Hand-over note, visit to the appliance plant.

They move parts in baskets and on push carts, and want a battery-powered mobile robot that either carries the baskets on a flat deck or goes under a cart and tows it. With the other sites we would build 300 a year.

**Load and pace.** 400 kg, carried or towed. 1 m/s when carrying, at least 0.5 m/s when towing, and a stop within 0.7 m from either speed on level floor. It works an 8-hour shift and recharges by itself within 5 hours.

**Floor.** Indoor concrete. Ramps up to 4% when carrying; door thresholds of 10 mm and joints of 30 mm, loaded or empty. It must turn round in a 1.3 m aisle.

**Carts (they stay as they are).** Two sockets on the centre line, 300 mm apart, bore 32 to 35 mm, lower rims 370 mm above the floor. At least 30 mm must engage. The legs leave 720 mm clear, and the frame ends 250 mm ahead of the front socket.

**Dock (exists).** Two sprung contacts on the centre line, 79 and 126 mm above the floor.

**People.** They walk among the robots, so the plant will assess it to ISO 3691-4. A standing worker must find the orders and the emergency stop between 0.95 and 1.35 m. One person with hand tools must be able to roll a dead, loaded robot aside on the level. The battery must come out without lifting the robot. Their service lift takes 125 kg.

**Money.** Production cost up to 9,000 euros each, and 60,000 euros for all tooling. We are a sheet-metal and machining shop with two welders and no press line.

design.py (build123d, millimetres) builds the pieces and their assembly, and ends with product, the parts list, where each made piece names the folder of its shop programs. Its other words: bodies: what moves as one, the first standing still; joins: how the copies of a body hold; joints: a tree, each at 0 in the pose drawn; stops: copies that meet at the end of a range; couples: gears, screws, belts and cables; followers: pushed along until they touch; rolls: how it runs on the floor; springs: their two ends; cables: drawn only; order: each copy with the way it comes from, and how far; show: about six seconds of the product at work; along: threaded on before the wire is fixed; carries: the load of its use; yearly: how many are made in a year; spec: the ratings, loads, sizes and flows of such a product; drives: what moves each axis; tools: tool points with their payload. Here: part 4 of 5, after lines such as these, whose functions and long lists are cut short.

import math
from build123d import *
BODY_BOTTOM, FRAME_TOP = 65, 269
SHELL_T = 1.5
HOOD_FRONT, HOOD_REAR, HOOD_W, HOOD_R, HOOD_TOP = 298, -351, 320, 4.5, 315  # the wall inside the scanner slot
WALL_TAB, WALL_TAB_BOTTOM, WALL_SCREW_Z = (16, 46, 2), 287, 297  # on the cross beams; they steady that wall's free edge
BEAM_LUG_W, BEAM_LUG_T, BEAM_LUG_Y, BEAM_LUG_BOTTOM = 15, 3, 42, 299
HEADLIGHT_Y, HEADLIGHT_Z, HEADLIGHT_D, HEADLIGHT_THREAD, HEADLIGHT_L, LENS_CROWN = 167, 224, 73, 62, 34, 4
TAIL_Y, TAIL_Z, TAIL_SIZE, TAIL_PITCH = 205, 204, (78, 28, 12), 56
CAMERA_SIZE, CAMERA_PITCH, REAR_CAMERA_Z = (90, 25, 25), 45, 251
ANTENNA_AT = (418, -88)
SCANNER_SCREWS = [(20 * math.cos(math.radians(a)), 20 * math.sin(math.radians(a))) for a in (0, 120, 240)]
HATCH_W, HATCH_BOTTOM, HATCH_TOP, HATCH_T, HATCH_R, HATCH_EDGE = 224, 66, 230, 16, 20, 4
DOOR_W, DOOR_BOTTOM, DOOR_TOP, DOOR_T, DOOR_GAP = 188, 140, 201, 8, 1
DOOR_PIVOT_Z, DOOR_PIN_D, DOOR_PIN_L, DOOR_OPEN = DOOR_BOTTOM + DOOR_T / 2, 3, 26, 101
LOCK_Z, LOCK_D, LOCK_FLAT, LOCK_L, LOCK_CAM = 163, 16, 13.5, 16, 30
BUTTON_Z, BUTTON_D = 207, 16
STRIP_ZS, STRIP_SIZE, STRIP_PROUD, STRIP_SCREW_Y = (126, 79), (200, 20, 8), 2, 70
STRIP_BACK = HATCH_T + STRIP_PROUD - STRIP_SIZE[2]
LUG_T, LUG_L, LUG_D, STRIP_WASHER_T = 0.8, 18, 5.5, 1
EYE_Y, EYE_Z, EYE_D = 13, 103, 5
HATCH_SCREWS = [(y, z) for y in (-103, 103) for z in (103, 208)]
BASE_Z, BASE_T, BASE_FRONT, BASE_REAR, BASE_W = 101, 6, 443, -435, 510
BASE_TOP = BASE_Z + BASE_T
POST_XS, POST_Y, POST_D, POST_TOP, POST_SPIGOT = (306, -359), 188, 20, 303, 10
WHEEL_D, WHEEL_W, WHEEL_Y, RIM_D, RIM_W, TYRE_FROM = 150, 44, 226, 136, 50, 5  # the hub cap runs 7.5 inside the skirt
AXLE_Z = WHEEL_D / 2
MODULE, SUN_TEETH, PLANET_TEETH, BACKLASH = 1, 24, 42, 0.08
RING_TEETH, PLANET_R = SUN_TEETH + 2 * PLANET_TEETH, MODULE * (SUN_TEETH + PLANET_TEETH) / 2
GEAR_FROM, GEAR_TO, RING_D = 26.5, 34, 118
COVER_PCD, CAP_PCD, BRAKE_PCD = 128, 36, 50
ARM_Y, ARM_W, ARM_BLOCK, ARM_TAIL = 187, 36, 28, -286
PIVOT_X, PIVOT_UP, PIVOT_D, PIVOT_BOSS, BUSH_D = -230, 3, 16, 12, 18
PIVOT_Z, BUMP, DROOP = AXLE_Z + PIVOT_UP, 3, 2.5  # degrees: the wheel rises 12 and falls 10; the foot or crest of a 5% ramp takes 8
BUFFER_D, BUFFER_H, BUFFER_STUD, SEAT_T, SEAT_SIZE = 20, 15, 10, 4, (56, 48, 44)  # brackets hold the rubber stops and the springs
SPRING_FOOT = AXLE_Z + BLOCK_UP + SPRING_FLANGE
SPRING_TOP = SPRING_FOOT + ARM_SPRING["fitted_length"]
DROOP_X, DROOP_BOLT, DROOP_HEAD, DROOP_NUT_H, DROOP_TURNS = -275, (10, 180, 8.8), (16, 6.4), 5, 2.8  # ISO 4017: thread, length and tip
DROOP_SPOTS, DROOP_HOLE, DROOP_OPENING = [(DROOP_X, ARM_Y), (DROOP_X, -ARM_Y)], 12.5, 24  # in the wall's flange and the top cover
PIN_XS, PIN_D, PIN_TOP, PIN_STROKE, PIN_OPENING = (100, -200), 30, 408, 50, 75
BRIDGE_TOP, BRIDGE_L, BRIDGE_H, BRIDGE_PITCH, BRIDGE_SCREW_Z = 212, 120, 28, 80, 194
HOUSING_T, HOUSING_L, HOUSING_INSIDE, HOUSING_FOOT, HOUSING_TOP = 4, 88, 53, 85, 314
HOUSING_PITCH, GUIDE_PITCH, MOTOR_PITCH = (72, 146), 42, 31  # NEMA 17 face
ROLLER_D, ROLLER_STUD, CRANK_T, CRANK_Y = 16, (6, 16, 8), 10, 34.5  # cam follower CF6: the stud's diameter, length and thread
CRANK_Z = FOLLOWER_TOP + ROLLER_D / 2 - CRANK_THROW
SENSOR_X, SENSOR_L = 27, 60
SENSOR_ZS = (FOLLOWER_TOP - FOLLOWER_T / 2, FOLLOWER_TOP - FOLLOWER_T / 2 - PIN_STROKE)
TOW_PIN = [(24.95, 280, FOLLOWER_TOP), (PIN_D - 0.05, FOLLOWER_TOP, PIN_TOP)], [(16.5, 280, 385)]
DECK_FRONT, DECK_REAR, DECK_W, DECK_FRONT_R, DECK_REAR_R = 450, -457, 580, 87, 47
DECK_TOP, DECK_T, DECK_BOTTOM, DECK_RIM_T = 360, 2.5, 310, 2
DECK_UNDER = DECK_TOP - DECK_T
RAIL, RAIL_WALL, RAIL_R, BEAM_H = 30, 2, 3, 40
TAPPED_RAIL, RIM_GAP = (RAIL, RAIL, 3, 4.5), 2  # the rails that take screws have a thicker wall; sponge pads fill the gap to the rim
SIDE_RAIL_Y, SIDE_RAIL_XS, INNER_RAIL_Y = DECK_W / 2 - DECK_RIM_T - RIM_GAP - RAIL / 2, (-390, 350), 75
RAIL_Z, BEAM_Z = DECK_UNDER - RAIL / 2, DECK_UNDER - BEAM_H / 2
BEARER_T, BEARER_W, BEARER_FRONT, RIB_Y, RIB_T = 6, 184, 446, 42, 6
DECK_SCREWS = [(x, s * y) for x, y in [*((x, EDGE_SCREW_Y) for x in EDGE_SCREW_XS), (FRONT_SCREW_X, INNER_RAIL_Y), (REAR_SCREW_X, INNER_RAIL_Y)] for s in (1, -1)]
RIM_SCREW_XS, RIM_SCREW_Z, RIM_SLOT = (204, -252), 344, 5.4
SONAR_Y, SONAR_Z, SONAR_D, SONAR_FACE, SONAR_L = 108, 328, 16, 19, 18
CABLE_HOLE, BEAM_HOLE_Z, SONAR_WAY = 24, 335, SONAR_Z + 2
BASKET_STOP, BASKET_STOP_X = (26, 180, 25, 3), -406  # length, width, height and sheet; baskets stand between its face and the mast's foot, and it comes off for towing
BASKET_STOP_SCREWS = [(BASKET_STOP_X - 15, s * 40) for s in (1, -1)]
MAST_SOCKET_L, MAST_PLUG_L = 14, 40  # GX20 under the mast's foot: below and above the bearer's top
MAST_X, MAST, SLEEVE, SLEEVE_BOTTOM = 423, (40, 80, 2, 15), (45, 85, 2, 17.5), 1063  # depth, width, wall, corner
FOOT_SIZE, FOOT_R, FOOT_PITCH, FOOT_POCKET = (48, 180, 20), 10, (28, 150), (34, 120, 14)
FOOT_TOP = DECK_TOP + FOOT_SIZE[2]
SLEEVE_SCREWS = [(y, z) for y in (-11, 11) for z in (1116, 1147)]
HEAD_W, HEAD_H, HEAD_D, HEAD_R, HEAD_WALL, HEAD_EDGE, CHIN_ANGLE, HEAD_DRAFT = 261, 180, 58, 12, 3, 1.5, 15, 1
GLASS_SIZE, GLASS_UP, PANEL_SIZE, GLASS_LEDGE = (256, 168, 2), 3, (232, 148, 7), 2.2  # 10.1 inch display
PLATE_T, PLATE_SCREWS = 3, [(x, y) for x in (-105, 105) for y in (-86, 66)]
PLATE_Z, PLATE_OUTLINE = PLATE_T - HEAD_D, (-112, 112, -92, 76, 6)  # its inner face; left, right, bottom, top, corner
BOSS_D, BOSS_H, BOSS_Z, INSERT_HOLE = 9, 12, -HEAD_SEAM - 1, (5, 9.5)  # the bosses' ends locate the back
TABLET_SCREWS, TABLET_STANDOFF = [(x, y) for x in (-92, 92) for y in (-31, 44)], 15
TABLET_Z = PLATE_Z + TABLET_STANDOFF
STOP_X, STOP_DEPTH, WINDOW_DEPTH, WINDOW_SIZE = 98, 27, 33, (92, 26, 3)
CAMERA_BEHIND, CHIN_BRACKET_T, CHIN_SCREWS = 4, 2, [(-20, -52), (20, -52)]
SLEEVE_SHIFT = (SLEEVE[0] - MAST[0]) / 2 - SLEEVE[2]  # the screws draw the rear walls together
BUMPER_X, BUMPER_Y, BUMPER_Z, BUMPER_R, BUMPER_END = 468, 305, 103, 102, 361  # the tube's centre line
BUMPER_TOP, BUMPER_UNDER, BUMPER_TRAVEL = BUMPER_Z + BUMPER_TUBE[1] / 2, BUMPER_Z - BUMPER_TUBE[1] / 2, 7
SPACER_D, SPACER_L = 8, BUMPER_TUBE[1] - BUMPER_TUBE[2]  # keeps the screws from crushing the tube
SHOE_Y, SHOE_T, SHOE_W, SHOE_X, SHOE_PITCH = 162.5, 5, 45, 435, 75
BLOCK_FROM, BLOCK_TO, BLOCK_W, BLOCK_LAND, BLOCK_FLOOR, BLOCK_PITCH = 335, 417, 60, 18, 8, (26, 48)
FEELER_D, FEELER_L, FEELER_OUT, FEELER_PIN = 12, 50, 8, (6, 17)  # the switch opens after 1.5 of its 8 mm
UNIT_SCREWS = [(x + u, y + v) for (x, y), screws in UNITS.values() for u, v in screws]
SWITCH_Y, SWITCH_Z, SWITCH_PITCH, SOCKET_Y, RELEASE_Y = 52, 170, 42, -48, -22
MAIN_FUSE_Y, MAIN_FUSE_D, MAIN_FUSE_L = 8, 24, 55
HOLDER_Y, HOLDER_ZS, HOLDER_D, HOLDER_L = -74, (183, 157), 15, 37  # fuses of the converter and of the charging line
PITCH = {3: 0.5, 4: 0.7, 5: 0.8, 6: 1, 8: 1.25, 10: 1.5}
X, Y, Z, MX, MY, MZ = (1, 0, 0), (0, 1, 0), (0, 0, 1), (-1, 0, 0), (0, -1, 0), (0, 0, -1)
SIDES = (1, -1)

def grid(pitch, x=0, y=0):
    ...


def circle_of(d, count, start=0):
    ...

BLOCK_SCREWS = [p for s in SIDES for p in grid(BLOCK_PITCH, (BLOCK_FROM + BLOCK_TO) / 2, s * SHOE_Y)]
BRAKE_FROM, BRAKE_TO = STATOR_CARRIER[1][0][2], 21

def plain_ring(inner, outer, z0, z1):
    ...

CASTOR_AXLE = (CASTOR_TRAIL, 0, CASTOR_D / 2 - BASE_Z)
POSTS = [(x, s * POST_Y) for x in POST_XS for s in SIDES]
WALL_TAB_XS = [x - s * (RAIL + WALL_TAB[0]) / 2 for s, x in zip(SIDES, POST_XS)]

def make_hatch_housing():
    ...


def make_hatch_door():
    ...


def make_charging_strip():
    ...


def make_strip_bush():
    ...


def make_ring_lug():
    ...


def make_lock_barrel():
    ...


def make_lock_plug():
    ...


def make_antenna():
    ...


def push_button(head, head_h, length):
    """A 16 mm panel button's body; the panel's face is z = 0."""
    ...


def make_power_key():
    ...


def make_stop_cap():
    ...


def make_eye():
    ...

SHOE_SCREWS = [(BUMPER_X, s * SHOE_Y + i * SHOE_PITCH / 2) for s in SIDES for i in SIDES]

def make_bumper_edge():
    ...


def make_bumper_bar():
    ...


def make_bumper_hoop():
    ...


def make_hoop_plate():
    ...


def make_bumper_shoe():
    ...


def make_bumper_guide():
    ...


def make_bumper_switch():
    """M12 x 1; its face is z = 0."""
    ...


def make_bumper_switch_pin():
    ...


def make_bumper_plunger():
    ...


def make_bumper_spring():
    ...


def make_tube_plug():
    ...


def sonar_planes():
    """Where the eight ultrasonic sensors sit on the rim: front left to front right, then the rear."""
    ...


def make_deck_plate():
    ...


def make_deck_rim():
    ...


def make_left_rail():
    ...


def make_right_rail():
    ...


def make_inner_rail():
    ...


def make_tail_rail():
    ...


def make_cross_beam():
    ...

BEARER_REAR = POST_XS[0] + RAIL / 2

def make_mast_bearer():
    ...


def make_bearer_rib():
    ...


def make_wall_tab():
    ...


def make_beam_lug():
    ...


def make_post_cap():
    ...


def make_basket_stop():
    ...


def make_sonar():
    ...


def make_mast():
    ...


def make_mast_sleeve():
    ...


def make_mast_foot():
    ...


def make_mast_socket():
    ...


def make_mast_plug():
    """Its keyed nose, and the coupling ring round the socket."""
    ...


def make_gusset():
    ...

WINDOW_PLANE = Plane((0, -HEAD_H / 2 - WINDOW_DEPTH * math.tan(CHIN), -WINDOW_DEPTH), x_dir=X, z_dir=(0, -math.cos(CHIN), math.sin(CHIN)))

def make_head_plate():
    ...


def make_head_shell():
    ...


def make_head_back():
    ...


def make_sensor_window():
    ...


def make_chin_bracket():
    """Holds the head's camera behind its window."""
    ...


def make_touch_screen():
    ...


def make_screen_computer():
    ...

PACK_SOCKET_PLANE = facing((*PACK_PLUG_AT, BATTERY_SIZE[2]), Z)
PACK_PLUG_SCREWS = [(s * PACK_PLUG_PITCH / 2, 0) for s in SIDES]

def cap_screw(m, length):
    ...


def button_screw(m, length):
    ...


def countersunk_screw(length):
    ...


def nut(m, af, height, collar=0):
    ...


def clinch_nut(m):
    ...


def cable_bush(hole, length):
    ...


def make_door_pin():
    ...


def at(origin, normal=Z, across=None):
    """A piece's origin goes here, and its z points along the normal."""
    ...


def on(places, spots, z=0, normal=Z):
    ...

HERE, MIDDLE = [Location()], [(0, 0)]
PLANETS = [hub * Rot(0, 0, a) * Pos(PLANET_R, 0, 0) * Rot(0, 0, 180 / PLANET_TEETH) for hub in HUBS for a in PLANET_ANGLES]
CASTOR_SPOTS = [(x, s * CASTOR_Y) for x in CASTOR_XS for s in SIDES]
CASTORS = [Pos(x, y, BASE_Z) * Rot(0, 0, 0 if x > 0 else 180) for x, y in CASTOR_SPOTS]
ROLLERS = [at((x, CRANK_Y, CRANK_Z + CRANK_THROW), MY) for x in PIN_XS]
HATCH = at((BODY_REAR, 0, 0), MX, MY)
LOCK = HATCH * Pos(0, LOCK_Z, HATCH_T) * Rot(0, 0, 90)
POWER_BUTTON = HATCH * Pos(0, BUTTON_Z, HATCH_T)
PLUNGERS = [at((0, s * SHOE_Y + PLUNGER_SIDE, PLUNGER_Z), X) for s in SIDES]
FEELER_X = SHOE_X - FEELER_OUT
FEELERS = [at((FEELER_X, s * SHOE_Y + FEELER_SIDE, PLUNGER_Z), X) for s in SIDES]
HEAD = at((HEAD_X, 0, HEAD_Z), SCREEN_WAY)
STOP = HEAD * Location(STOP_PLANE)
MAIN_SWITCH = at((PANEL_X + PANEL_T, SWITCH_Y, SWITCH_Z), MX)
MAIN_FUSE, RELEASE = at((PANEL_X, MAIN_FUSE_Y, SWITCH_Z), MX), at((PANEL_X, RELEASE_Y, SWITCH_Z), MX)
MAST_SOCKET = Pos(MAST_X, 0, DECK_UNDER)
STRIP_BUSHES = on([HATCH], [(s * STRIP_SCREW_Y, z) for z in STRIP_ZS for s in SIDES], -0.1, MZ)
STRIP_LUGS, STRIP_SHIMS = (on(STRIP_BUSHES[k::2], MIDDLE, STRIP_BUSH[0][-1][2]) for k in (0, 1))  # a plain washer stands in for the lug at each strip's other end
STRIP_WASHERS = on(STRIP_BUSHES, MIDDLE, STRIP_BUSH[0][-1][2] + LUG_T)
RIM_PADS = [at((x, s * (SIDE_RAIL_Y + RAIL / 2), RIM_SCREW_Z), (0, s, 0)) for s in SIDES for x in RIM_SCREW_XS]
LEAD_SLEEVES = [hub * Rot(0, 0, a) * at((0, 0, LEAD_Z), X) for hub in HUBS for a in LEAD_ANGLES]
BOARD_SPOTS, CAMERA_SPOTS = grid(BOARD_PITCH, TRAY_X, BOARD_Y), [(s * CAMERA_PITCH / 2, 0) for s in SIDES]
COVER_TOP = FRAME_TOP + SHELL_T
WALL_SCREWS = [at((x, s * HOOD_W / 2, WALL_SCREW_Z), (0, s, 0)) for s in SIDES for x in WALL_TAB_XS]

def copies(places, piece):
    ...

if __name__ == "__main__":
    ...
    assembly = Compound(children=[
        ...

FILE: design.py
        Pos(*ANTENNA_AT, COVER_TOP) * make_antenna(),  # Antenna-1
        at((*ANTENNA_AT, FRAME_TOP), MZ) * nut(12, 17, 4),  # Antenna nut-1
        HATCH * make_hatch_housing(),  # Hatch housing-1
        *copies(on([HATCH], HATCH_SCREWS, -SHELL_T, MZ), button_screw(4, 10)),  # Hatch screw
        *copies(on([HATCH], [(0, z) for z in STRIP_ZS], STRIP_BACK), make_charging_strip()),  # Charging strip
        *copies(STRIP_BUSHES, make_strip_bush()),  # Strip bush
        *copies(STRIP_LUGS, make_ring_lug()),  # Strip lug
        *copies(STRIP_SHIMS, plain_ring(4.3, 9, 0, LUG_T)),  # Strip shim
        *copies(STRIP_WASHERS, plain_ring(4.3, 9, 0, STRIP_WASHER_T)),  # Strip washer
        *copies(on(STRIP_WASHERS, MIDDLE, STRIP_WASHER_T), cap_screw(4, 20)),  # Strip screw
        *copies(on([HATCH], [(s * EYE_Y, EYE_Z) for s in SIDES]), make_eye()),  # Docking eye
        POWER_BUTTON * push_button(18, 2, 26),  # Power button-1
        POWER_BUTTON * make_power_key(),  # Power key-1
        POWER_BUTTON * at((0, 0, -HATCH_T), MZ) * nut(BUTTON_D, 18, 3),  # Power button nut-1
        HATCH * Pos(0, 0, HATCH_T - DOOR_T) * make_hatch_door(),  # Hatch door-1
        *copies([HATCH * at((s * (HATCH_W / 2 - 1), DOOR_PIVOT_Z, HATCH_T - DOOR_T / 2), (-s, 0, 0)) for s in SIDES], make_door_pin()),  # Door pin
        LOCK * make_lock_barrel(),  # Lock barrel-1
        LOCK * make_lock_plug(),  # Lock plug-1
        LOCK * at((0, 0, -DOOR_T), MZ) * nut(LOCK_D, 19, 2.5),  # Lock nut-1

        Pos(0, 0, BUMPER_Z) * make_bumper_bar(),  # Bumper bar-1
        Pos(0, 0, BUMPER_Z) * make_bumper_edge(),  # Bumper edge-1
        at((BUMPER_X, 0, 0), X) * make_bumper_hoop(),  # Bumper hoop-1
        at((BUMPER_X, 0, 0), X) * make_hoop_plate(),  # Hoop plate-1
        *copies([at((BUMPER_END, s * BUMPER_Y, BUMPER_Z), MX) for s in SIDES], make_tube_plug()),  # Bumper plug
        *copies([Pos(0, s * SHOE_Y, 0) for s in SIDES], make_bumper_shoe()),  # Bumper shoe
        *copies(on(HERE, SHOE_SCREWS, BUMPER_UNDER - SHOE_T, MZ), button_screw(5, 35)),  # Shoe screw
        *copies(on(HERE, SHOE_SCREWS, BUMPER_TOP), nut(5, 8, 4.7, 1.5)),  # Shoe nut
        *copies(on(HERE, SHOE_SCREWS, BUMPER_TOP), plain_ring(5.3, SPACER_D, -SPACER_L, 0)),  # Shoe spacer
        *copies([Pos(0, s * SHOE_Y, 0) for s in SIDES], make_bumper_guide()),  # Bumper guide
        *copies(on(HERE, BLOCK_SCREWS, BASE_TOP + BLOCK_FLOOR + 1), cap_screw(5, 16)),  # Bumper guide screw
        *copies(on(HERE, BLOCK_SCREWS, BASE_TOP + BLOCK_FLOOR), plain_ring(5.3, 10, 0, 1)),  # Bumper guide washer
        *copies(PLUNGERS, make_bumper_plunger()),  # Bumper plunger
        *copies(on(PLUNGERS, MIDDLE, BLOCK_TO), make_bumper_spring()),  # Bumper spring
        *copies(on(PLUNGERS, MIDDLE, SHOE_X + SHOE_T), button_screw(5, 12)),  # Plunger screw
        *copies(FEELERS, make_bumper_switch()),  # Bumper switch
        *copies(FEELERS, make_bumper_switch_pin()),  # Bumper switch pin
        *copies(on(FEELERS, MIDDLE, BLOCK_TO - FEELER_X) + on(FEELERS, MIDDLE, BLOCK_TO - BLOCK_LAND - FEELER_X, MZ), nut(FEELER_D, 17, 4)),  # Bumper switch nut

        *copies([at((x + RAIL / 2, SONAR_Y, SONAR_WAY), X) for x in POST_XS], cable_bush(12.3, RAIL + 1)),  # Beam cable bush
        at((BEARER_REAR, 0, BEAM_HOLE_Z), X) * cable_bush(CABLE_HOLE + 0.3, RAIL + 1),  # Mast cable bush-1
        MAST_SOCKET * make_mast_socket(),  # Mast socket-1
        MAST_SOCKET * at((0, 0, -BEARER_T), MZ) * nut(20, 23, 3),  # Mast socket nut-1
        MAST_SOCKET * make_mast_plug(),  # Mast plug-1
        *copies(on(HERE, POSTS), make_post_cap()),  # Post cap
        *copies([Pos(x, 0, BEAM_Z) for x in POST_XS], make_cross_beam()),  # Cross beam
        Pos(0, SIDE_RAIL_Y, RAIL_Z) * make_left_rail(),  # Left rail-1
        Pos(0, -SIDE_RAIL_Y, RAIL_Z) * make_right_rail(),  # Right rail-1
        *copies([Pos(0, s * INNER_RAIL_Y, RAIL_Z) for s in SIDES], make_inner_rail()),  # Inner rail
        *copies([Pos(0, s * INNER_RAIL_Y, RAIL_Z) for s in SIDES], make_tail_rail()),  # Tail rail
        Pos(0, 0, DECK_UNDER - BEARER_T) * make_mast_bearer(),  # Mast bearer-1
        *copies([at((BEARER_REAR, s * RIB_Y, DECK_UNDER - BEARER_T), MY) for s in SIDES], make_bearer_rib()),  # Bearer rib
        *copies([at((x, s * BEAM_LUG_Y, BEAM_LUG_BOTTOM), (i, 0, 0), (0, i, 0)) for i, x in zip(SIDES, (HOOD_FRONT + 1, HOOD_REAR - 1)) for s in SIDES], make_beam_lug()),  # Beam lug
        *copies([at((x, s * (HOOD_W + WALL_TAB[2]) / 2, WALL_TAB_BOTTOM), MY) for x in WALL_TAB_XS for s in SIDES], make_wall_tab()),  # Wall tab
        *copies(on(WALL_SCREWS, MIDDLE, WALL_TAB[2]), button_screw(4, 8)),  # Wall tab screw
        *copies(on(HERE, POSTS, DECK_UNDER - BEAM_H + RAIL_WALL), cap_screw(8, 30)),  # Post screw
        Pos(0, 0, DECK_UNDER) * make_deck_plate(),  # Deck plate-1
        make_deck_rim(),  # Deck rim-1
        *copies([Location(plane) for plane in sonar_planes()], make_sonar()),  # Ultrasonic sensor
        *copies(on(HERE, DECK_SCREWS, DECK_TOP), countersunk_screw(8)),  # Deck screw
        at((BASKET_STOP_X, 0, DECK_TOP), Z, MX) * make_basket_stop(),  # Basket stop-1
        *copies(on(HERE, BASKET_STOP_SCREWS, DECK_UNDER, MZ), clinch_nut(5)),  # Basket stop nut
        *copies(on(HERE, BASKET_STOP_SCREWS, DECK_TOP + BASKET_STOP[3]), button_screw(5, 12)),  # Basket stop screw
        *copies([at((x, s * DECK_W / 2, RIM_SCREW_Z), (0, s, 0)) for s in SIDES for x in RIM_SCREW_XS], button_screw(3, 8)),  # Deck rim screw
        *copies(RIM_PADS, plain_ring(5, 16, 0, RIM_GAP)),  # Rim pad

        Pos(MAST_X, 0, DECK_TOP) * make_mast_foot(),  # Mast foot-1
        Pos(MAST_X, 0, 0) * make_mast(),  # Mast-1
        *copies([at((MAST_X, s * MAST[1] / 2, FOOT_TOP), (s, 0, 0), (0, s, 0)) for s in SIDES], make_gusset()),  # Gusset
        *copies(on(HERE, grid(FOOT_PITCH, MAST_X), FOOT_TOP), cap_screw(6, 30)),  # Foot screw
        Pos(MAST_X + SLEEVE_SHIFT, 0, 0) * make_mast_sleeve(),  # Mast sleeve-1
        *copies([at((MAST_X + SLEEVE_SHIFT - SLEEVE[0] / 2, y, z), MX) for y, z in SLEEVE_SCREWS], cap_screw(5, 8)),  # Sleeve screw
        *copies([at((MAST_X - MAST[0] / 2 + MAST[2], y, z), X) for y, z in SLEEVE_SCREWS], clinch_nut(5)),  # Mast nut
        HEAD * Pos(0, 0, -HEAD_D) * make_head_plate(),  # Head plate-1
        *copies(on([HEAD], TABLET_SCREWS, PLATE_Z), nut(4, 7, TABLET_STANDOFF)),  # Head standoff
        *copies(on([HEAD], TABLET_SCREWS, -HEAD_D, MZ), cap_screw(4, 8)),  # Standoff screw
        HEAD * Pos(0, 0, TABLET_Z) * make_screen_computer(),  # Screen computer-1
        *copies(on([HEAD], TABLET_SCREWS, TABLET_Z + 1.6), button_screw(4, 8)),  # Screen computer screw
        HEAD * make_chin_bracket(),  # Chin bracket-1
        *copies(on([HEAD], CHIN_SCREWS, PLATE_Z + CHIN_BRACKET_T), button_screw(3, 5)),  # Chin bracket screw
        HEAD * make_head_back(),  # Head back-1
        HEAD * make_head_shell(),  # Head shell-1
        HEAD * Location(WINDOW_PLANE.offset(-WINDOW_SIZE[2])) * make_sensor_window(),  # Sensor window-1
        *copies(on([HEAD], PLATE_SCREWS, BOSS_Z, MZ), plain_ring(4, INSERT_HOLE[0], -8, 0)),  # Head insert
        *copies(on([HEAD], PLATE_SCREWS, -HEAD_D, MZ), button_screw(4, 16)),  # Head screw
        HEAD * Pos(0, GLASS_UP, 0) * make_touch_screen(),  # Touch screen-1
        STOP * push_button(19, 3, 22),  # Stop button-1
        STOP * make_stop_cap(),  # Stop cap-1
        STOP * at((0, 0, -HEAD_WALL), MZ) * nut(BUTTON_D, 18, 3),  # Stop button nut-1
    ])


# ================================================================ product
def of(*names, k=0):
    """Copies of the k-th unit of several alike: a name, or (name, copies in one unit)."""
    return [f"{name}-{k * n + i + 1}" for name, n in ((x, 1) if isinstance(x, str) else x for x in names) for i in range(n)]


def put(names, way=None, travel=60):
    names = [names] if isinstance(names, str) else names
    return {"put": names, "from": list(way), "travel": travel} if way else {"put": names}


def group(name, *steps):
    return {"group": name, "steps": list(steps)}


def point(place, *local):
    return [round(v, 3) for v in (place * Pos(*local)).position]


def way(place, sign=1):
    return [round(sign * v, 5) for v in Plane(place).z_dir]


def made(material, finish, *names):
    return {name: {"folder": name.lower().replace(" ", "_"), "material": material, "finish": finish} for name in names}


def bought(name, finish, grams, material=None, **more):
    return {"bought": name, "finish": finish, "grams": grams, **({"material": material} if material else {}), **more}


def standard(name, *names, **more):
    return {n: {"bought": name, **more} for n in names}


def thread(male, d, z0, z1, spots=MIDDLE, pitch=None):
    return [{"male": male, "d": d, "pitch": pitch or PITCH[d], "from": [x, y, z0], "to": [x, y, z1]} for x, y in spots]


BLACK, WHITE, ZINC, DARK = "#1d1d1f paint", "#efefef paint", "zinc steel", "#232325 plastic"
STEEL, STRONG, SHEET, ALU = "mild steel S235", "structural steel S355", "steel DC01", "aluminium 6061-T6"
CASTOR = "AGV twin-wheel swivel castor 75 x 20, offset 35, crowned polyurethane 95 Shore A, sealed bearings, plate 92 x 68, 300 kg"
MOTOR_KIT = "frameless outer-rotor brushless motor 112 x 14, 48 V 200 W, 3.6 N m rated, 9.5 N m peak"
BRAKE, ENCODER = "flat spring-applied twin-disc brake 4 N m, 24 V 9 W, 62 x 19", "magnetic ring encoder 60 mm, 4096 steps and commutation tracks, 5 V"
PIN_MOTOR, ROLLER = "NEMA 17 stepper motor 24 V 1.2 A with planetary gearbox 17:1, 3 N m", "cam follower CF6, roller 16 x 11, stud 6 x 16 with M6"
PROXIMITY, LAMP = "inductive proximity switch M8 x 1 x 60, 24 V PNP, 3 mm", "LED headlight 24 V 3 W with light ring, 73 mm"
CAM_LOCK, ISOLATOR = "cam lock 16 x 16, cam 30, keyed alike", "rotary battery isolator switch 60 V 63 A, with detents"
POWER_KEY, STOP_KEY = "panel push button 16 mm, momentary, flush, long barrel, 24 V", "emergency stop button 16 mm, 20 mm head, latching, 2 NC"
GX20, PUCK = "GX20 charging socket, 4 pins, 10 A", "4G and Wi-Fi puck antenna 32 mm, stud M12"
FEELER, RELEASE_KEY = "plunger limit switch M12 x 1 x 50, 2 NC positive opening, opens at 1.5 mm, 8 mm travel", "panel push button 16 mm, momentary, flush, 2 NO, 24 V"

PIECES = {
    **made(STRONG, BLACK, "Base plate", "Bumper shoe"),
    **made(STEEL, BLACK, "Battery well", "Left wall", "Right wall", "Bulkhead", "Pivot rib", "Stop bracket", "Deck post", "Corner guard", "Bumper bar", "Bumper hoop", "Hoop plate", "Pivot fork", "Scanner collar"),
    **made(SHEET, BLACK, "Skirt", "Top cover", "Slot wall", "Camera bracket", "Service panel"),
    **made(STRONG, WHITE, "Deck plate", "Deck rim", "Cross beam", "Left rail", "Right rail", "Inner rail", "Tail rail", "Mast bearer", "Bearer rib", "Beam lug", "Wall tab"),
    **made(STEEL, WHITE, "Mast", "Mast foot", "Gusset", "Mast sleeve", "Head plate", "Basket stop"),
    "Post gusset": made(STEEL, BLACK, "Gusset")["Gusset"],  # the mast's gusset again, under each deck post
    **made(STEEL, ZINC, "Pin bridge", "Pin housing", "Battery strap", "Battery guide", "Chin bracket"),
    **made("steel C45", "blackened steel", "Axle clamp", "Pivot pin", "Follower", "Crank", "Planet carrier", "Planet pin", "Tow pin"),
    **made("free-cutting steel 11SMnPb30", ZINC, "Pin rod", "Bumper plunger"),
    **made("alloy steel 42CrMo4", "steel", "Axle", "Ring gear"),
    **made("case-hardening steel 16MnCr5", "steel", "Sun gear", "Planet gear"),
    **made(ALU, "#262628 anodised aluminium", "Rim", "Hub cover", "Hub cap", "Swing arm", "Pin guide", "Front stub"),
    **made(ALU, "aluminium", "Stator carrier", "Rotor bell", "Post cap", "Spring seat"),
    **made("aluminium 5052-H32", "aluminium", "Scanner bracket", "Electronics tray"),
    **made("spring steel", "blackened steel", "Pin spring", "Bumper spring", "Suspension spring"),
    **made("acetal (POM)", DARK, "Hatch housing", "Hatch door", "Bumper guide"),
    **made("TPU", "#1a1a1a rubber", "Tyre"),
    **made("foam", "black rubber", "Battery pad"),
    **made("copper", "nickel", "Charging strip"),
    **made("brass C360", "brass", "Strip bush"),
    **made("ABS", "#efefef plastic", "Head shell", "Head back"),
    **made("acrylic", "#1b1b1d plastic", "Sensor window"),
    **made("FR4", "green", "Control board"),
    "Castor plate": bought(CASTOR, "blackened steel", 380, "steel"), "Castor fork": bought(CASTOR, "blackened steel", 430, "steel"), "Castor wheels": bought(CASTOR, "#222222 rubber", 390, "polyurethane on steel"),
    "Stator": bought(MOTOR_KIT, "copper", 400, "electrical steel and copper"), "Magnet ring": bought(MOTOR_KIT, "nickel", 210, "steel and NdFeB"),
    "Brake": bought(BRAKE, "blackened steel", 260, "steel", threads=thread(False, 3, BRAKE_FROM, BRAKE_FROM + 7, [(x, y) for x, y in circle_of(BRAKE_PCD, 3)])), "Brake hub": bought(BRAKE, "steel", 20, "steel"),
    "Encoder reader": bought(ENCODER, "green plastic", 6, "FR4"), "Encoder ring": bought(ENCODER, "dark grey plastic", 6, "bonded ferrite"),
    **standard("BEARING 6804", "Inboard bearing inner", "Inboard bearing outer"), **standard("BEARING 6001", "Outboard bearing inner", "Outboard bearing outer"),
    **standard("BEARING 6802", "Rotor bearing inner", "Rotor bearing outer"), **standard("BEARING 698", "Planet bearing inner", "Planet bearing outer"),
    "Axle seal": bought("shaft seal 20 x 28 x 4", "black rubber", 2, "rubber NBR"),
    "Pivot bush": bought("flanged composite bush 16 x 18 x 12, flange 24", "tin-plated steel", 6.3, "mild steel strip with sintered bronze and PTFE lining"),
    "Pivot circlip": bought("shaft circlip DIN 471 16 x 1, groove 15.2 x 1.1", "blackened spring steel", 0.8, "spring steel"),
    "Follower circlip": bought("shaft circlip DIN 471 25 x 1.2, groove 23.9 x 1.3", "blackened spring steel", 1.8, "spring steel"),
    "Bump stop": bought("rubber buffer 20 x 15, stud M6 x 10", "black rubber", 11, "rubber NR on a steel stud", threads=thread(True, 6, 0, BUFFER_STUD)),
    "Pin bush": bought("wrapped composite bush 30 x 34 x 20", "tin-plated steel", 30, "mild steel strip with sintered bronze and PTFE lining"),
    "Pin wiper": bought("rod wiper 30 x 38 x 5", "black rubber", 2.5, "rubber NBR"),
    "Pin seal": bought("EPDM sponge sleeve 75 x 95 x 60", "black rubber", 20, "foam"),  # squeezed by 27% between housing and deck, drawn as fitted
    "Pin motor": bought(PIN_MOTOR, "dark grey paint", 560, "steel", threads=thread(False, 3, 0, -7, grid((MOTOR_PITCH, MOTOR_PITCH)))), "Pin motor shaft": bought(PIN_MOTOR, "steel", 10, "steel"),
    "Roller stud": bought(ROLLER, "steel", 7, "bearing steel", threads=thread(True, 6, ROLLER_STUD[2] - ROLLER_STUD[1], -ROLLER_STUD[1])), "Cam roller": bought(ROLLER, "steel", 12, "bearing steel"),
    "Pin limit switch": bought(f"{PROXIMITY}, normally open", "nickel", 20, "brass", threads=thread(True, 8, 0, -SENSOR_L, pitch=1)),
    "Bumper switch": bought(FEELER, "nickel", 30, "brass", threads=thread(True, FEELER_D, 0, -FEELER_L, pitch=1)), "Bumper switch pin": bought(FEELER, "steel", 4, "steel"),
    "Bumper switch nut": bought("panel nut M12 x 1", "nickel", 4, "brass", threads=thread(False, FEELER_D, 0, 4, pitch=1)),
    "Battery": bought("LiFePO4 battery pack 48 V 30 Ah with protection board, thermistor, 60 A fuse and CAN charge gauge, carrying handle, recessed socket, 168 x 250 x 210", "#2b4a7a paint", 13000, "steel",
                      threads=[{"male": False, "d": 4, "pitch": PITCH[4], "from": point(Location(PACK_SOCKET_PLANE), x, y, 0), "to": point(Location(PACK_SOCKET_PLANE), x, y, -10)} for x, y in PACK_PLUG_SCREWS]),
    "Battery plug": bought("keyed, touch-proof, angled battery plug 60 V 50 A, 3 power and 3 signal contacts, screw-locked", "red plastic", 45, "PA6-GF30 V0"),
    "Servo drive": bought("two-channel servo drive 48 V, 15 A rated and 30 A peak a channel, CAN, two quick-stop and two safe-torque-off inputs, encoder outputs, plus-switching brake outputs with their own supply", "#30343a paint", 520, "aluminium"),
    "Contactor": bought("DC contactor 60 V 50 A with mirror contact, coil 24 V", "light grey plastic", 140, "PBT"),
    "Precharge relay": bought("precharge relay 60 V with a 47 ohm 25 W resistor, coil 24 V", "black plastic", 70, "PBT"),
    "Main fuse": bought("panel fuse holder with a 14 x 51 fuse, 80 V DC 40 A", "black plastic", 60, "PBT", threads=thread(True, MAIN_FUSE_D, 0, -12, pitch=1)),
    "Main fuse nut": bought("panel nut M24 x 1", "black plastic", 2, "PA6", threads=thread(False, MAIN_FUSE_D, 0, 4, pitch=1)),
    "Charging relay": bought("DC relay 60 V 20 A, coil 24 V", "black plastic", 50, "PBT"),
    "Converter": bought("DC-DC converter 48 V to 24 V 10 A, common minus, remote on input", "aluminium", 290, "aluminium"),
    "Router": bought("4G and Wi-Fi router module 24 V 4 W", "dark grey paint", 140, "aluminium"),
    "Safety relay": bought("configurable safety relay 24 V, 8 two-channel inputs for contacts or OSSD, feedback input, safe speed and direction from two encoders, 3 instant and 4 delayed outputs of 3 A, 3 pairs of field-select outputs, Ethernet", "yellow plastic", 160, "PA6"),
    "Navigation computer": bought("fanless navigation computer 24 V 25 W", "aluminium", 720, "aluminium"),
    "Screen computer": bought("display computer board 24 V 8 W", "green plastic", 160, "FR4"),
    "Touch screen": bought("10.1 inch touch display with cover glass 256 x 168", "#3d4150 plastic", 420, "glass"),
    "Speaker": bought("voice loudspeaker, square frame 66 mm, 8 ohm 5 W", "blackened steel", 130, "steel"),
    "Laser scanner": bought("2D laser scanner 24 V 2 W, 270 degrees, 25 m, 8 protective field sets switched by 3 pairs of inputs, two OSSD outputs", "#101012 plastic", 180, "PC", threads=thread(False, 3, 0, 8, SCANNER_SCREWS)),
    "Depth camera": bought("stereo depth camera 90 x 25 x 25, USB", "#2e2e30 plastic", 72, "aluminium", threads=thread(False, 3, -CAMERA_SIZE[2], 7 - CAMERA_SIZE[2], CAMERA_SPOTS)),
    "Ultrasonic sensor": bought("ultrasonic range sensor 19 mm, snap-in, bus type", "#141414 plastic", 10, "PA6"),
    "Docking eye": bought("infrared docking receiver 5 mm, flanged, with three-core cable", "#0c0c0c plastic", 1, "PC"),
    "Headlight": bought(LAMP, "#77787b plastic", 90, "PC", threads=thread(True, HEADLIGHT_THREAD, 0, -22, pitch=1.5)), "Headlight ring": bought(LAMP, "white plastic", 3, "PC"), "Headlight lens": bought(LAMP, "clear", 8, "PC"),
    "Headlight nut": bought("ring nut M62 x 1.5", "black plastic", 6, "PA6", threads=thread(False, HEADLIGHT_THREAD, -SHELL_T, -SHELL_T - 6, pitch=1.5)),
    "Tail light": bought("LED tail light 24 V 1 W, 78 x 28", "#a3141a plastic", 25, "PC", threads=thread(False, 4, 0, 8, [(s * TAIL_PITCH / 2, 0) for s in SIDES])),
    "Antenna": bought(PUCK, "#141414 plastic", 20, "ABS", threads=thread(True, 12, 0, -12, pitch=1)), "Antenna nut": bought("panel nut M12 x 1", "nickel", 4, "brass", threads=thread(False, 12, 0, 4, pitch=1)),
    "Lock barrel": bought(CAM_LOCK, "chrome", 12, "zinc die-cast", threads=thread(True, LOCK_D, 0, -LOCK_L, pitch=1)), "Lock plug": bought(CAM_LOCK, "chrome", 16, "zinc die-cast"),
    "Lock nut": bought("panel nut M16 x 1, 19 across flats", ZINC, 2, "steel", threads=thread(False, LOCK_D, 0, 2.5, pitch=1)),
    "Power button": bought(POWER_KEY, DARK, 16, "aluminium", threads=thread(True, BUTTON_D, 0, -26, pitch=1)), "Power key": bought(POWER_KEY, DARK, 2, "aluminium"),
    "Stop button": bought(STOP_KEY, "#141414 plastic", 14, "PA6", threads=thread(True, BUTTON_D, 0, -22, pitch=1)), "Stop cap": bought(STOP_KEY, "#d81920 plastic", 3, "PC"),
    "Brake release": bought(RELEASE_KEY, DARK, 16, "aluminium", threads=thread(True, BUTTON_D, 0, -26, pitch=1)), "Brake release key": bought(RELEASE_KEY, "yellow plastic", 2, "PC"),
    **{name: bought("panel nut M16 x 1", "nickel", 2.4, "brass", threads=thread(False, BUTTON_D, 0, 3, pitch=1)) for name in ("Power button nut", "Stop button nut", "Brake release nut")},
    "Mast socket": bought("GX20 panel socket, 12 pins, keyed, 5 A", "nickel", 18, "zinc alloy", threads=thread(True, 20, 0, -MAST_SOCKET_L, pitch=1) + thread(True, 20, 2.5, 12, pitch=1)),

    "Mast plug": bought("GX20 cable plug, 12 pins, keyed, 5 A", "nickel", 24, "zinc alloy", threads=thread(False, 20, 5, 12, pitch=1)),
    "Mast socket nut": bought("panel nut M20 x 1", "nickel", 3, "brass", threads=thread(False, 20, 0, 3, pitch=1)),
    "Strip lug": bought("insulated ring lug M4, 2.5 mm2", "tin-plated steel", 1.2, "copper"), "Strip washer": bought("conical spring washer DIN 6796 M4", ZINC, 0.4, "spring steel"),  # drawn pressed flat
    "Rim pad": bought("self-adhesive EPDM sponge washer 16 x 5 x 3", "black rubber", 0.1, "foam"),  # squeezed by a third, drawn as fitted
    "Main switch": bought(ISOLATOR, "black plastic", 110, "PA6", threads=thread(False, 4, 0, -9, [(s * SWITCH_PITCH / 2, 0) for s in SIDES])), "Main switch knob": bought(ISOLATOR, "red plastic", 10, "PA6"),
    "Charging socket": bought(GX20, "nickel", 17, "zinc alloy", threads=thread(True, 20, 0, 13, pitch=1)), "Socket nut": bought("panel nut M20 x 1", "nickel", 3, "brass", threads=thread(False, 20, 0, 3, pitch=1)),
    "Fuse holder": bought("panel fuse holder with a 6.3 x 32 fuse, 125 V DC 10 A", "black plastic", 16, "PBT", threads=thread(True, HOLDER_D, 0, -12, pitch=1)),
    "Fuse holder nut": bought("panel nut M15 x 1", "black plastic", 1, "PA6", threads=thread(False, HOLDER_D, 0, 3, pitch=1)),
    "Cable duct": bought("slotted cable duct 25 x 37.5 x 420", "grey plastic", 70, "PVC"),
    "Shoe spacer": bought("steel distance tube 8 x 5.3 x 18.5", ZINC, 4, "steel"),
    "Axle cable bush": bought("flanged cable bushing 9.2 x 7.2 x 38", "black rubber", 1.2, "rubber NBR"),
    "Beam cable bush": bought("flanged cable bushing 12.3 x 10.3 x 31", "black rubber", 1.5, "rubber NBR"), "Mast cable bush": bought("flanged cable bushing 24.3 x 22.3 x 31", "black rubber", 3, "rubber NBR"),
    "Lead sleeve": bought("silicone insulating sleeve 4 x 3 x 8", "white rubber", 0.1, "silicone"), "Brake lead sleeve": bought("silicone insulating sleeve 4 x 3 x 5", "white rubber", 0.05, "silicone"),
    "Bumper edge": bought("self-adhesive EPDM buffer strip 20 x 8, by the metre", "#1a1a1a rubber", 145, "rubber EPDM"),
    "Bumper plug": bought("ribbed tube plug 20 x 20", "#1d1d1f plastic", 2, "LDPE"), "Blanking plug": bought("snap-in blanking plug for a 25 hole, head 29", "#1d1d1f plastic", 1, "LDPE"),
    "Head standoff": bought("brass spacer M4 x 15, tapped through", "brass", 4.2, "brass", threads=thread(False, 4, 0, TABLET_STANDOFF)),
    **standard("ISO4762 M4x8", "Unit screw", "Tray screw", "Computer screw", "Panel screw"), **standard("ISO4762 M4x20", "Strip screw"), **standard("ISO4762 M4x16", "Battery plug screw"),
    **standard("CLINCH M4", "Cover nut", "Computer nut", "Slot wall nut"), **standard("CLINCH M5", "Mast nut", "Strap nut", "Battery guide nut", "Bulkhead nut", "Pin guide nut", "Basket stop nut"), **standard("CLINCH M6", "Bridge nut", "Pin housing nut"),
    **standard("ISO4762 M5x8", "Scanner bracket screw"), **standard("ISO4762 M5x30", "Pin guide screw", finish="blackened steel"), **standard("ISO4762 M5x16", "Stub screw", "Bumper guide screw"),
    **standard("ISO4762 M6x10", "Well screw"), **standard("ISO4762 M6x12", "Castor screw", "Bridge screw", "Pin housing screw", "Pin rod screw"), **standard("ISO4762 M6x20", "Spring seat screw"),
    **standard("ISO4762 M6x30", "Foot screw", finish=ZINC), **standard("ISO4762 M5x8", "Sleeve screw", finish=ZINC), **standard("ISO4762 M4x8", "Standoff screw", finish=ZINC), **standard("ISO7380 M4x16", "Head screw", finish=ZINC),
    **standard("ISO4017 M10x180", "Droop bolt", finish="blackened steel"), **standard("ISO4035 M10", "Droop nut"),
    **standard("ISO4762 M8x30", "Post screw"), **standard("ISO4032 M6", "Roller nut"), **standard("ISO7089 M5", "Bumper guide washer"), **standard("ISO7089 M4", "Strip shim"),
    **standard("ISO7380 M3x5", "Chin bracket screw", "Duct screw"), **standard("ISO7380 M3x8", "Deck rim screw", finish="blackened steel"),
    **standard("ISO7380 M3x8", "Speaker screw", "Scanner screw", "Camera screw", "Board screw"), **standard("ISO7380 M3x10", "Brake screw", "Hub cover screw", "Pin motor screw"),
    **standard("ISO7380 M4x8", "Cover screw", "Collar screw", "Wall tab screw", "Tail light screw", "Main switch screw", "Screen computer screw"), **standard("ISO7380 M4x10", "Hatch screw"),
    **standard("ISO7380 M5x12", "Strap screw", "Battery guide screw", "Plunger screw", "Basket stop screw", finish="blackened steel"), **standard("ISO7380 M5x35", "Shoe screw"), **standard("ISO7040 M5", "Shoe nut"), **standard("ISO7380 M6x20", "Clamp screw", finish="blackened steel"),
    **standard("ISO10642 M3x8", "Deck screw"), **standard("ISO10642 M3x8", "Hub cap screw", finish="blackened steel"), **standard("ISO4026 M4x8", "Crank set screw"),
    "Door pin": bought("half-length grooved pin ISO 8745 3 x 26", "blackened steel", 1.4, "steel"),  # the grooves, which bite in the housing, are left off
    **standard("ISO4035 M8x1", "Limit switch nut"),
    **standard("STANDOFF M3x10", "Board standoff"), **standard("INSERT M4x8", "Head insert"),
}

PIECES["Pin housing"]["threads"] = [{"male": False, "d": 8, "pitch": 1, "from": [SENSOR_X, -HOUSING_INSIDE - HOUSING_T, z - BRIDGE_TOP], "to": [SENSOR_X, -HOUSING_INSIDE, z - BRIDGE_TOP]} for z in SENSOR_ZS]

BODIES, JOINTS, JOINS, STOPS, COUPLES, FOLLOWERS, SPRINGS, DRIVES, ORDER = {"frame": ["Base plate-1"]}, [], [], [], [], [], [], [], []


def joint(name, kind, parent, members, origin, axis, **more):
    BODIES[name] = members
    JOINTS.append({"name": name, "type": kind, "on": parent, "moves": name, "at": list(origin), "axis": list(axis), **more})


def join(how, first, *others):
    JOINS.extend([first, other, how] for other in others)


# Screws that turn or shake (hubs, suspension, castors, cranks, bumper, battery well, mast) are set with threadlocker, and the planet pins and the inner rings of rotor and planet bearings with retaining compound.
# The frame is MIG welded in a jig, then coated.
ENDS = of(("Bulkhead", 2))
join("weld", "Base plate-1", "Left wall-1", "Right wall-1", *ENDS, *of(("Pivot rib", 4), ("Pivot fork", 2)))
for k, wall in enumerate(("Left wall-1", "Right wall-1")):
    join("weld", wall, *ENDS, *of(("Pivot rib", 2), ("Stop bracket", 2), k=k), f"Deck post-{k + 1}", f"Deck post-{k + 3}", f"Post gusset-{k + 1}", f"Post gusset-{k + 3}")
    join("weld", ENDS[k], *of(("Post gusset", 2), k=k))
    join("press", wall, *of(("Cover nut", 3), k=k))
    join("press", ENDS[k], *of(("Bulkhead nut", 2), k=k))
    ORDER += [group(f"wall {k + 1}", put(wall), put(of(("Cover nut", 3), k=k), MZ, 10), put([f"Post gusset-{k + 1}", f"Post gusset-{k + 3}", *of(("Pivot rib", 2), ("Stop bracket", 2), k=k)], (0, SIDES[k], 0), 80)),
              group(f"bulkhead {k + 1}", put(ENDS[k]), put(of(("Bulkhead nut", 2), k=k), (MX, X)[k], 10))]
ORDER += [put("Base plate-1"), put(of(("Pivot fork", 2)), MZ), put("@wall 1", Z), put("@wall 2", Z), put("@bulkhead 1", X), put("@bulkhead 2", MX), put(of(("Deck post", 4)), Z),
          put(of(("Front stub", 2)), MZ), put(of(("Stub screw", 4)), Z), put(of(("Bump stop", 2)), MZ, 110), put(of(("Spring seat", 2), k=1), MZ, 110), put(of(("Spring seat screw", 2), k=1), MZ, 130)]

for k, name in enumerate(("front left", "front right", "rear left", "rear right")):
    joint(f"{name} castor", "hinge", "frame", of("Castor fork", k=k), (*CASTOR_SPOTS[k], BASE_Z), Z)
    joint(f"{name} castor wheel", "hinge", f"{name} castor", of("Castor wheels", k=k), point(CASTORS[k], *CASTOR_AXLE), Y)  # each wheel of the pair turns on its own
    aside = Plane(CASTORS[k]).x_dir * 25  # the fork is swivelled clear of the driver for each screw in turn
    ORDER += [put(of("Castor plate", "Castor fork", "Castor wheels", k=k), MZ, 110),
              *({"put": of(("Castor screw", 2), k=2 * k + i), "path": [[0, 0, -13], [round(s * v) for v in aside], [0, 0, -90]]} for i, s in enumerate(SIDES))]

for k, (side, s) in enumerate(zip(("left", "right"), SIDES)):
    one = lambda name: f"{name}-{k + 1}"
    out, inward, centre = (0, s, 0), (0, -s, 0), (0, s * WHEEL_Y, AXLE_Z)
    arm, wheel, rotor = f"{side} arm", f"{side} wheel", f"{side} rotor"
    joint(arm, "hinge", "frame", of("Swing arm", ("Pivot bush", 2), "Axle clamp", ("Clamp screw", 4), "Axle", "Axle cable bush", ("Lead sleeve", 4), "Stator carrier", ("Brake lead sleeve", 2), "Stator", "Brake", ("Brake screw", 3), "Encoder reader", ("Rotor bearing inner", 2),
                                    "Planet carrier", ("Planet pin", 3), ("Planet bearing inner", 3), "Inboard bearing inner", "Outboard bearing inner", "Spring seat", "Spring seat screw", k=k),
          (PIVOT_X, s * ARM_Y, PIVOT_Z), Y, range=[-BUMP, DROOP], holds_by="load")  # the floor under its wheel sets its angle
    joint(f"{side} droop bolt", "screw", "frame", of("Droop bolt", ("Droop nut", 2), k=k), (*DROOP_SPOTS[k], BASE_Z), MZ, pitch=PITCH[DROOP_BOLT[0]], range=[0, round(360 * DROOP_TURNS)], after={arm: -BUMP}, holds_by=[one("Droop bolt"), "Base plate-1"])
    SPRINGS.append({"copy": one("Suspension spring"), "from": ["frame", [0, s * ARM_Y, SPRING_TOP]], "to": [arm, [0, s * ARM_Y, SPRING_FOOT]]})
    joint(wheel, "hinge", arm, of("Rim", "Tyre", "Ring gear", "Hub cover", ("Hub cover screw", 6), "Hub cap", ("Hub cap screw", 6), "Axle seal", "Inboard bearing outer", "Outboard bearing outer", k=k), centre, Y)
    joint(rotor, "hinge", arm, of("Rotor bell", "Magnet ring", "Sun gear", "Brake hub", "Encoder ring", ("Rotor bearing outer", 2), k=k), centre, Y)
    planets = range(3 * k, 3 * k + 3)
    for n, p in enumerate(planets):
        joint(f"{side} planet {n + 1}", "hinge", arm, of("Planet gear", "Planet bearing outer", k=p), point(PLANETS[p], 0, 0, GEAR_TO), Y)
        COUPLES.append({"follows": f"{side} planet {n + 1}", "drive": wheel, "ratio": RING_TEETH / PLANET_TEETH, "between": [f"Planet gear-{p + 1}", one("Ring gear")]})
        join("press", f"Planet pin-{p + 1}", one("Planet carrier"))
        join("glue", f"Planet pin-{p + 1}", f"Planet bearing inner-{p + 1}")
        join("press", f"Planet gear-{p + 1}", f"Planet bearing outer-{p + 1}")
        ORDER.append(group(f"planet {p + 1}", put(of("Planet gear", k=p)), put(of("Planet bearing inner", "Planet bearing outer", k=p), out, 20)))
    COUPLES.append({"follows": rotor, "drive": f"{side} planet 1", "ratio": -PLANET_TEETH / SUN_TEETH, "between": [one("Sun gear"), f"Planet gear-{3 * k + 1}"]})  # the sun drives all three planets, in grease
    DRIVES.append({"joint": wheel, "by": [one("Stator"), one("Magnet ring")], "rated": 15, "peak": 40, "speed": round(math.degrees(1000 / AXLE_Z)), "brake": True})  # 3.6 N m x 4.5 x 0.94; 1 m/s; the brakes' 480 N are 1.9 times what 400 kg and the robot pull on 5%
    STOPS += [{"joint": arm, "at": angle, "between": [one("Swing arm"), stop]} for angle, stop in ((-BUMP, one("Bump stop")), (DROOP, one("Droop bolt")))]
    join("press", one("Axle"), *of("Axle cable bush", ("Lead sleeve", 4), "Stator carrier", "Planet carrier", k=k))
    join("glue", one("Axle"), *of(("Rotor bearing inner", 2), k=k))
    join("press", one("Rotor bell"), *of("Sun gear", ("Rotor bearing outer", 2), k=k))
    join("glue", one("Rotor bell"), *of("Magnet ring", "Encoder ring", "Brake hub", k=k))
    join("glue", one("Stator carrier"), one("Stator"))
    join("press", one("Stator carrier"), *of(("Brake lead sleeve", 2), k=k))
    join("glue", one("Brake"), one("Encoder reader"))
    join("press", one("Rim"), *of("Ring gear", "Outboard bearing outer", k=k))
    join("overmould", one("Tyre"), one("Rim"))
    join("press", one("Hub cover"), *of("Inboard bearing outer", "Axle seal", k=k))
    join("press", one("Swing arm"), *of(("Pivot bush", 2), k=k))
    join("press", one("Pivot pin"), one("Pivot fork"))
    join("snap", one("Pivot circlip"), one("Pivot pin"))
    ORDER += [
        group(f"{side} rotor", put(one("Rotor bell")), *(put(of("Rotor bearing inner", "Rotor bearing outer", k=2 * k + i), inward, 30) for i in (1, 0)), put(one("Encoder ring"), inward, 30), put(one("Magnet ring"), inward, 30), put(one("Sun gear"), out, 20)),
        group(f"{side} carrier", put(one("Planet carrier")), put(of(("Planet pin", 3), k=k), inward, 20), *(put(f"@planet {p + 1}", inward, 20) for p in planets)),
        group(f"{side} rim", put(one("Rim")), {"put": [one("Tyre")], "in_place": "poured"}, put(one("Ring gear"), inward, 50)),  # the tyre is injection moulded round the blasted and primed rim
        group(f"{side} hub cover", put(one("Hub cover")), put(of("Inboard bearing inner", "Inboard bearing outer", k=k), out, 20), put(one("Axle seal"), inward, 20)),
        group(f"{side} hub", put(one("Axle")), *(put(f"Lead sleeve-{n + 1}", way(LEAD_SLEEVES[n]), 12) for n in range(4 * k, 4 * k + 4)), put(one("Stator carrier"), out), put(of(("Brake lead sleeve", 2), k=k), inward),
              put(of("Brake", "Brake hub", k=k), out), put(of(("Brake screw", 3), k=k), inward), put(one("Encoder reader"), out), put(one("Stator"), out),
              put(f"@{side} rotor", out), put(f"@{side} carrier", out), put(f"@{side} rim", out), put(of("Outboard bearing inner", "Outboard bearing outer", k=k), out, 20), put(one("Hub cap"), out, 20),
              put(of(("Hub cap screw", 6), k=k), out, 20), put(f"@{side} hub cover", inward), put(of(("Hub cover screw", 6), k=k), inward), put(one("Axle cable bush"), inward)),
        group(f"{side} drive", put(one("Swing arm")), put(f"Pivot bush-{2 * k + 1}", out, 20), put(f"Pivot bush-{2 * k + 2}", inward, 20),
              put(f"@{side} hub", MZ, 110), put(one("Axle clamp"), MZ), put(of(("Clamp screw", 4), k=k), MZ), put(one("Spring seat"), Z), put(one("Spring seat screw"), Z)),
        put(one("Suspension spring"), MZ, 110), put(f"@{side} drive", MZ, 160), put(one("Pivot pin"), out), {"put": [one("Pivot circlip")], "path": [[0, -5 * s, 0], [0, 0, -60]]},
        *(put(name, out) for name in of(("Droop nut", 2), k=k)), put(one("Droop bolt"), Z, 190)]

# Electrics, and the bumper's guides.
join("press", "Electronics tray-1", *of(("Board standoff", 4), ("Computer nut", 4)))
join("press", "Battery well-1", *of(("Battery guide nut", 4)))
joint("main switch", "hinge", "frame", ["Main switch knob-1"], point(MAIN_SWITCH, 0, 0, 0), MX, range=[0, 90], holds_by=["Main switch-1", "Main switch knob-1"])
joint("brake release", "slide", "frame", ["Brake release key-1"], point(RELEASE, 0, 0, 0), X, range=[0, 2.5])
ORDER += [
    group("well", put("Battery well-1"), put(of(("Battery guide nut", 4)), MZ, 10), put(of(("Battery guide", 2)), Z), put(of(("Battery guide screw", 4)), Z)), put("@well", MZ), put(of(("Well screw", 4)), MZ, 20),
    put(of("Servo drive", "Contactor", "Precharge relay", "Charging relay", "Converter", "Router", "Safety relay"), Z, 200), put(of(("Unit screw", len(UNIT_SCREWS))), Z, 200),
    put("Speaker-1", MZ), put(of(("Speaker screw", 4)), MZ),
    group("tray", put("Electronics tray-1"), put(of(("Board standoff", 4), ("Computer nut", 4)), MZ, 40), put(of("Control board", "Navigation computer"), Z), put(of(("Board screw", 4), ("Computer screw", 4)), Z)),
    put("@tray", Z, 200), put(of(("Tray screw", 4)), Z, 200),
    group("panel", put("Service panel-1"), put(of("Main switch", "Main switch knob"), X), put(of(("Main switch screw", 2)), MX), put("Charging socket-1", X), put("Socket nut-1", MX),
          put(of("Brake release", "Brake release key"), MX), put(of(("Fuse holder", 2), "Main fuse"), MX, 70), put(of(("Fuse holder nut", 2), "Main fuse nut", "Brake release nut"), X)),
    {"put": ["@panel"], "path": [[-20, 0, 0], [0, 0, 200]]}, put(of(("Panel screw", 2)), Z, 200)]
for k, s in enumerate(SIDES):
    ORDER += [group(f"bumper guide {k + 1}", put(of("Bumper guide", k=k)), put(of("Bumper switch", "Bumper switch pin", k=k), X, 80), put(f"Bumper switch nut-{k + 1}", X, 30), {"put": [f"Bumper switch nut-{k + 3}"], "path": [[-24, 0, 0], [0, 0, 40]]},
                    put(of("Bumper plunger", k=k), MX, 110), put(of("Bumper spring", k=k), X), put(of("Bumper shoe", k=k), X), put(of("Plunger screw", k=k), X)),
              put(f"@bumper guide {k + 1}", Z, 190), put(of(("Bumper guide washer", 4), k=k), Z), put(of(("Bumper guide screw", 4), k=k), Z),
              group(f"scanner {k + 1}", put(of("Scanner bracket", k=k)), put(of("Laser scanner", k=k), Z), put(of(("Scanner screw", 3), k=k), MZ)),
              put(f"@scanner {k + 1}", (s, 0, 0), 130), put(of(("Scanner bracket screw", 2), k=k), (s, 0, 0), 130)]

# Towing pins: the spring lifts the pin against the crank's roller, so a missed socket stalls nothing.
# The robot backs off to slacken the pull before it lowers them; the motor's peak still frees a pin under 250 N.
for k, (name, x) in enumerate(zip(("front", "rear"), PIN_XS)):
    one = lambda piece: f"{piece}-{k + 1}"
    joint(f"{name} crank", "hinge", "frame", of("Pin motor shaft", "Crank", "Crank set screw", "Roller stud", "Roller nut", k=k), (x, CRANK_Y, CRANK_Z), Y)
    joint(f"{name} roller", "hinge", f"{name} crank", of("Cam roller", k=k), point(ROLLERS[k], 0, 0, 0), Y)
    joint(f"{name} pin", "slide", "frame", of("Tow pin", "Follower", "Follower circlip", k=k), (x, 0, DECK_TOP), Z, range=[-PIN_STROKE, 0.5])
    FOLLOWERS.append({"joint": f"{name} pin", "between": [one("Follower"), one("Cam roller")], "toward": 1})
    SPRINGS.append({"copy": one("Pin spring"), "from": ["frame", [x, 0, BRIDGE_TOP]], "to": [f"{name} pin", [x, 0, TOW_PIN[1][0][2]]]})
    DRIVES.append({"joint": f"{name} crank", "by": [one("Pin motor"), one("Pin motor shaft")], "rated": 3, "peak": 5, "speed": 90})
    join("press", one("Pin guide"), *of(("Pin bush", 2), "Pin wiper", k=k))
    join("press", one("Pin bridge"), *of(("Bridge nut", 4), ("Pin housing nut", 4), ("Strap nut", 2), k=k))
    join("press", one("Pin housing"), *of(("Pin guide nut", 4), k=k))
    join("snap", one("Follower circlip"), one("Tow pin"))
    ORDER += [
        group(f"{name} guide", put(one("Pin guide")), put(f"Pin bush-{2 * k + 1}", MZ), put(f"Pin bush-{2 * k + 2}", Z), put(one("Pin wiper"), Z)),
        group(f"{name} crank", put(one("Crank")), put(of("Roller stud", "Cam roller", k=k), MY, 30), put(one("Roller nut"), Y, 20)),
        group(f"{name} pin head", put(one("Pin housing")), put(of(("Pin guide nut", 4), k=k), MZ, 10), put(of("Pin motor", "Pin motor shaft", k=k), Y), put(of(("Pin motor screw", 4), k=k), MY, 20), put(f"@{name} crank", MY, 20), put(one("Crank set screw"), MZ),
              put(f"@{name} guide", Z), put(of(("Pin guide screw", 4), k=k), Z), put(one("Tow pin"), Z, 80), put(one("Follower"), MZ, 90), put(one("Follower circlip"), MZ, 90)),
        group(f"{name} pin unit", put(one("Pin bridge")), put(of(("Pin housing nut", 4), ("Strap nut", 2), k=k), MZ, 10), put(of(("Bridge nut", 2), k=2 * k), MY, 10), put(of(("Bridge nut", 2), k=2 * k + 1), Y, 10),
              put(one("Pin rod"), Z), put(one("Pin rod screw"), MZ), put(one("Pin spring"), Z, 130), put(f"@{name} pin head", Z, 180), put(of(("Pin housing screw", 4), k=k), Z, 140),
              put(of(("Pin limit switch", 2), k=k), MY), put(of(("Limit switch nut", 2), k=k), MY, 70), put(one("Pin seal"), Z, 100))]
ORDER += [group("pin units", put("Cable duct-1"), put("@front pin unit", MY, 120), put("@rear pin unit", MY, 120), put("Cable duct-2", MY), put(of(("Duct screw", 4)), Z)),
          put("@pin units", Z, 100), *(put(of(("Bridge screw", 4), k=k), (0, s, 0), 100) for k, s in enumerate(SIDES))]

# The shell is TIG welded and ground; the camera bracket is spot welded.
join("weld", "Top cover-1", "Skirt-1", *of(("Slot wall", 2)), "Camera bracket-1")
join("weld", *of(("Slot wall", 2)))
join("weld", "Skirt-1", *of(("Corner guard", 2)))
join("snap", "Skirt-1", *of(("Blanking plug", 2)))
for k in range(2):
    join("press", *of("Slot wall", ("Slot wall nut", 2), k=k))
join("press", "Hatch housing-1", *of(("Door pin", 2)))
joint("door", "hinge", "frame", of("Hatch door", "Lock barrel", "Lock nut"), point(HATCH, 0, DOOR_PIVOT_Z, HATCH_T - DOOR_T / 2), MY, range=[0, DOOR_OPEN], after={"lock": 90}, holds_by="hand")
joint("lock", "hinge", "door", ["Lock plug-1"], point(LOCK, 0, 0, 0), MX, range=[0, 90], holds_by=["Lock barrel-1", "Lock plug-1"])
joint("power key", "slide", "frame", ["Power key-1"], point(POWER_BUTTON, 0, 0, 0), X, range=[0, 2.5])
STOPS += [{"joint": "door", "at": angle, "between": ["Hatch door-1", "Hatch housing-1"]} for angle in (0, DOOR_OPEN)]
ORDER += [
    group("hatch", put("Hatch housing-1"), put(of(("Charging strip", 2)), MX), put(of(("Strip bush", 4), ("Docking eye", 2)), X), put(of(("Strip shim", 2)), X), put(["Strip washer-2", "Strip washer-4"], X), put(["Strip screw-2", "Strip screw-4"], X),
          put(of("Power button", "Power key"), MX), put("Power button nut-1", X),
          put("Hatch door-1", MX), put("Door pin-1", MY), put("Door pin-2", Y), put("Lock barrel-1", MX), put("Lock nut-1", X), put("Lock plug-1", X)),  # the plug comes in its barrel, and only the cam is fitted from behind
    *(group(f"slot wall {k + 1}", put(of("Slot wall", k=k)), put(of(("Slot wall nut", 2), k=k), (0, -s, 0), 10)) for k, s in enumerate(SIDES)),
    group("shell", put("Top cover-1"), put("Camera bracket-1", MZ), put("Skirt-1", MZ), put("@slot wall 1", Z), put("@slot wall 2", Z), put(of(("Corner guard", 2)), MX), put("Depth camera-1", MX), put(of(("Camera screw", 2)), X),
          put(of(("Scanner collar", 2)), MZ, 220), put(of(("Collar screw", 4)), Z), put(of(("Blanking plug", 2)), X),
          *(put(of("Headlight", "Headlight ring", "Headlight lens", k=k), X) for k in (0, 1)), put(of(("Headlight nut", 2)), MX), put(of(("Tail light", 2)), MX), put(of(("Tail light screw", 4)), X),
          put("Antenna-1", Z), put("Antenna nut-1", MZ), put("@hatch", MX), put(of(("Hatch screw", 4)), X),
          put(of(("Strip lug", 2)), X), put(["Strip washer-1", "Strip washer-3"], X), put(["Strip screw-1", "Strip screw-3"], X)),
    put("@shell", Z, 360), put(of(("Cover screw", 6)), Z)]
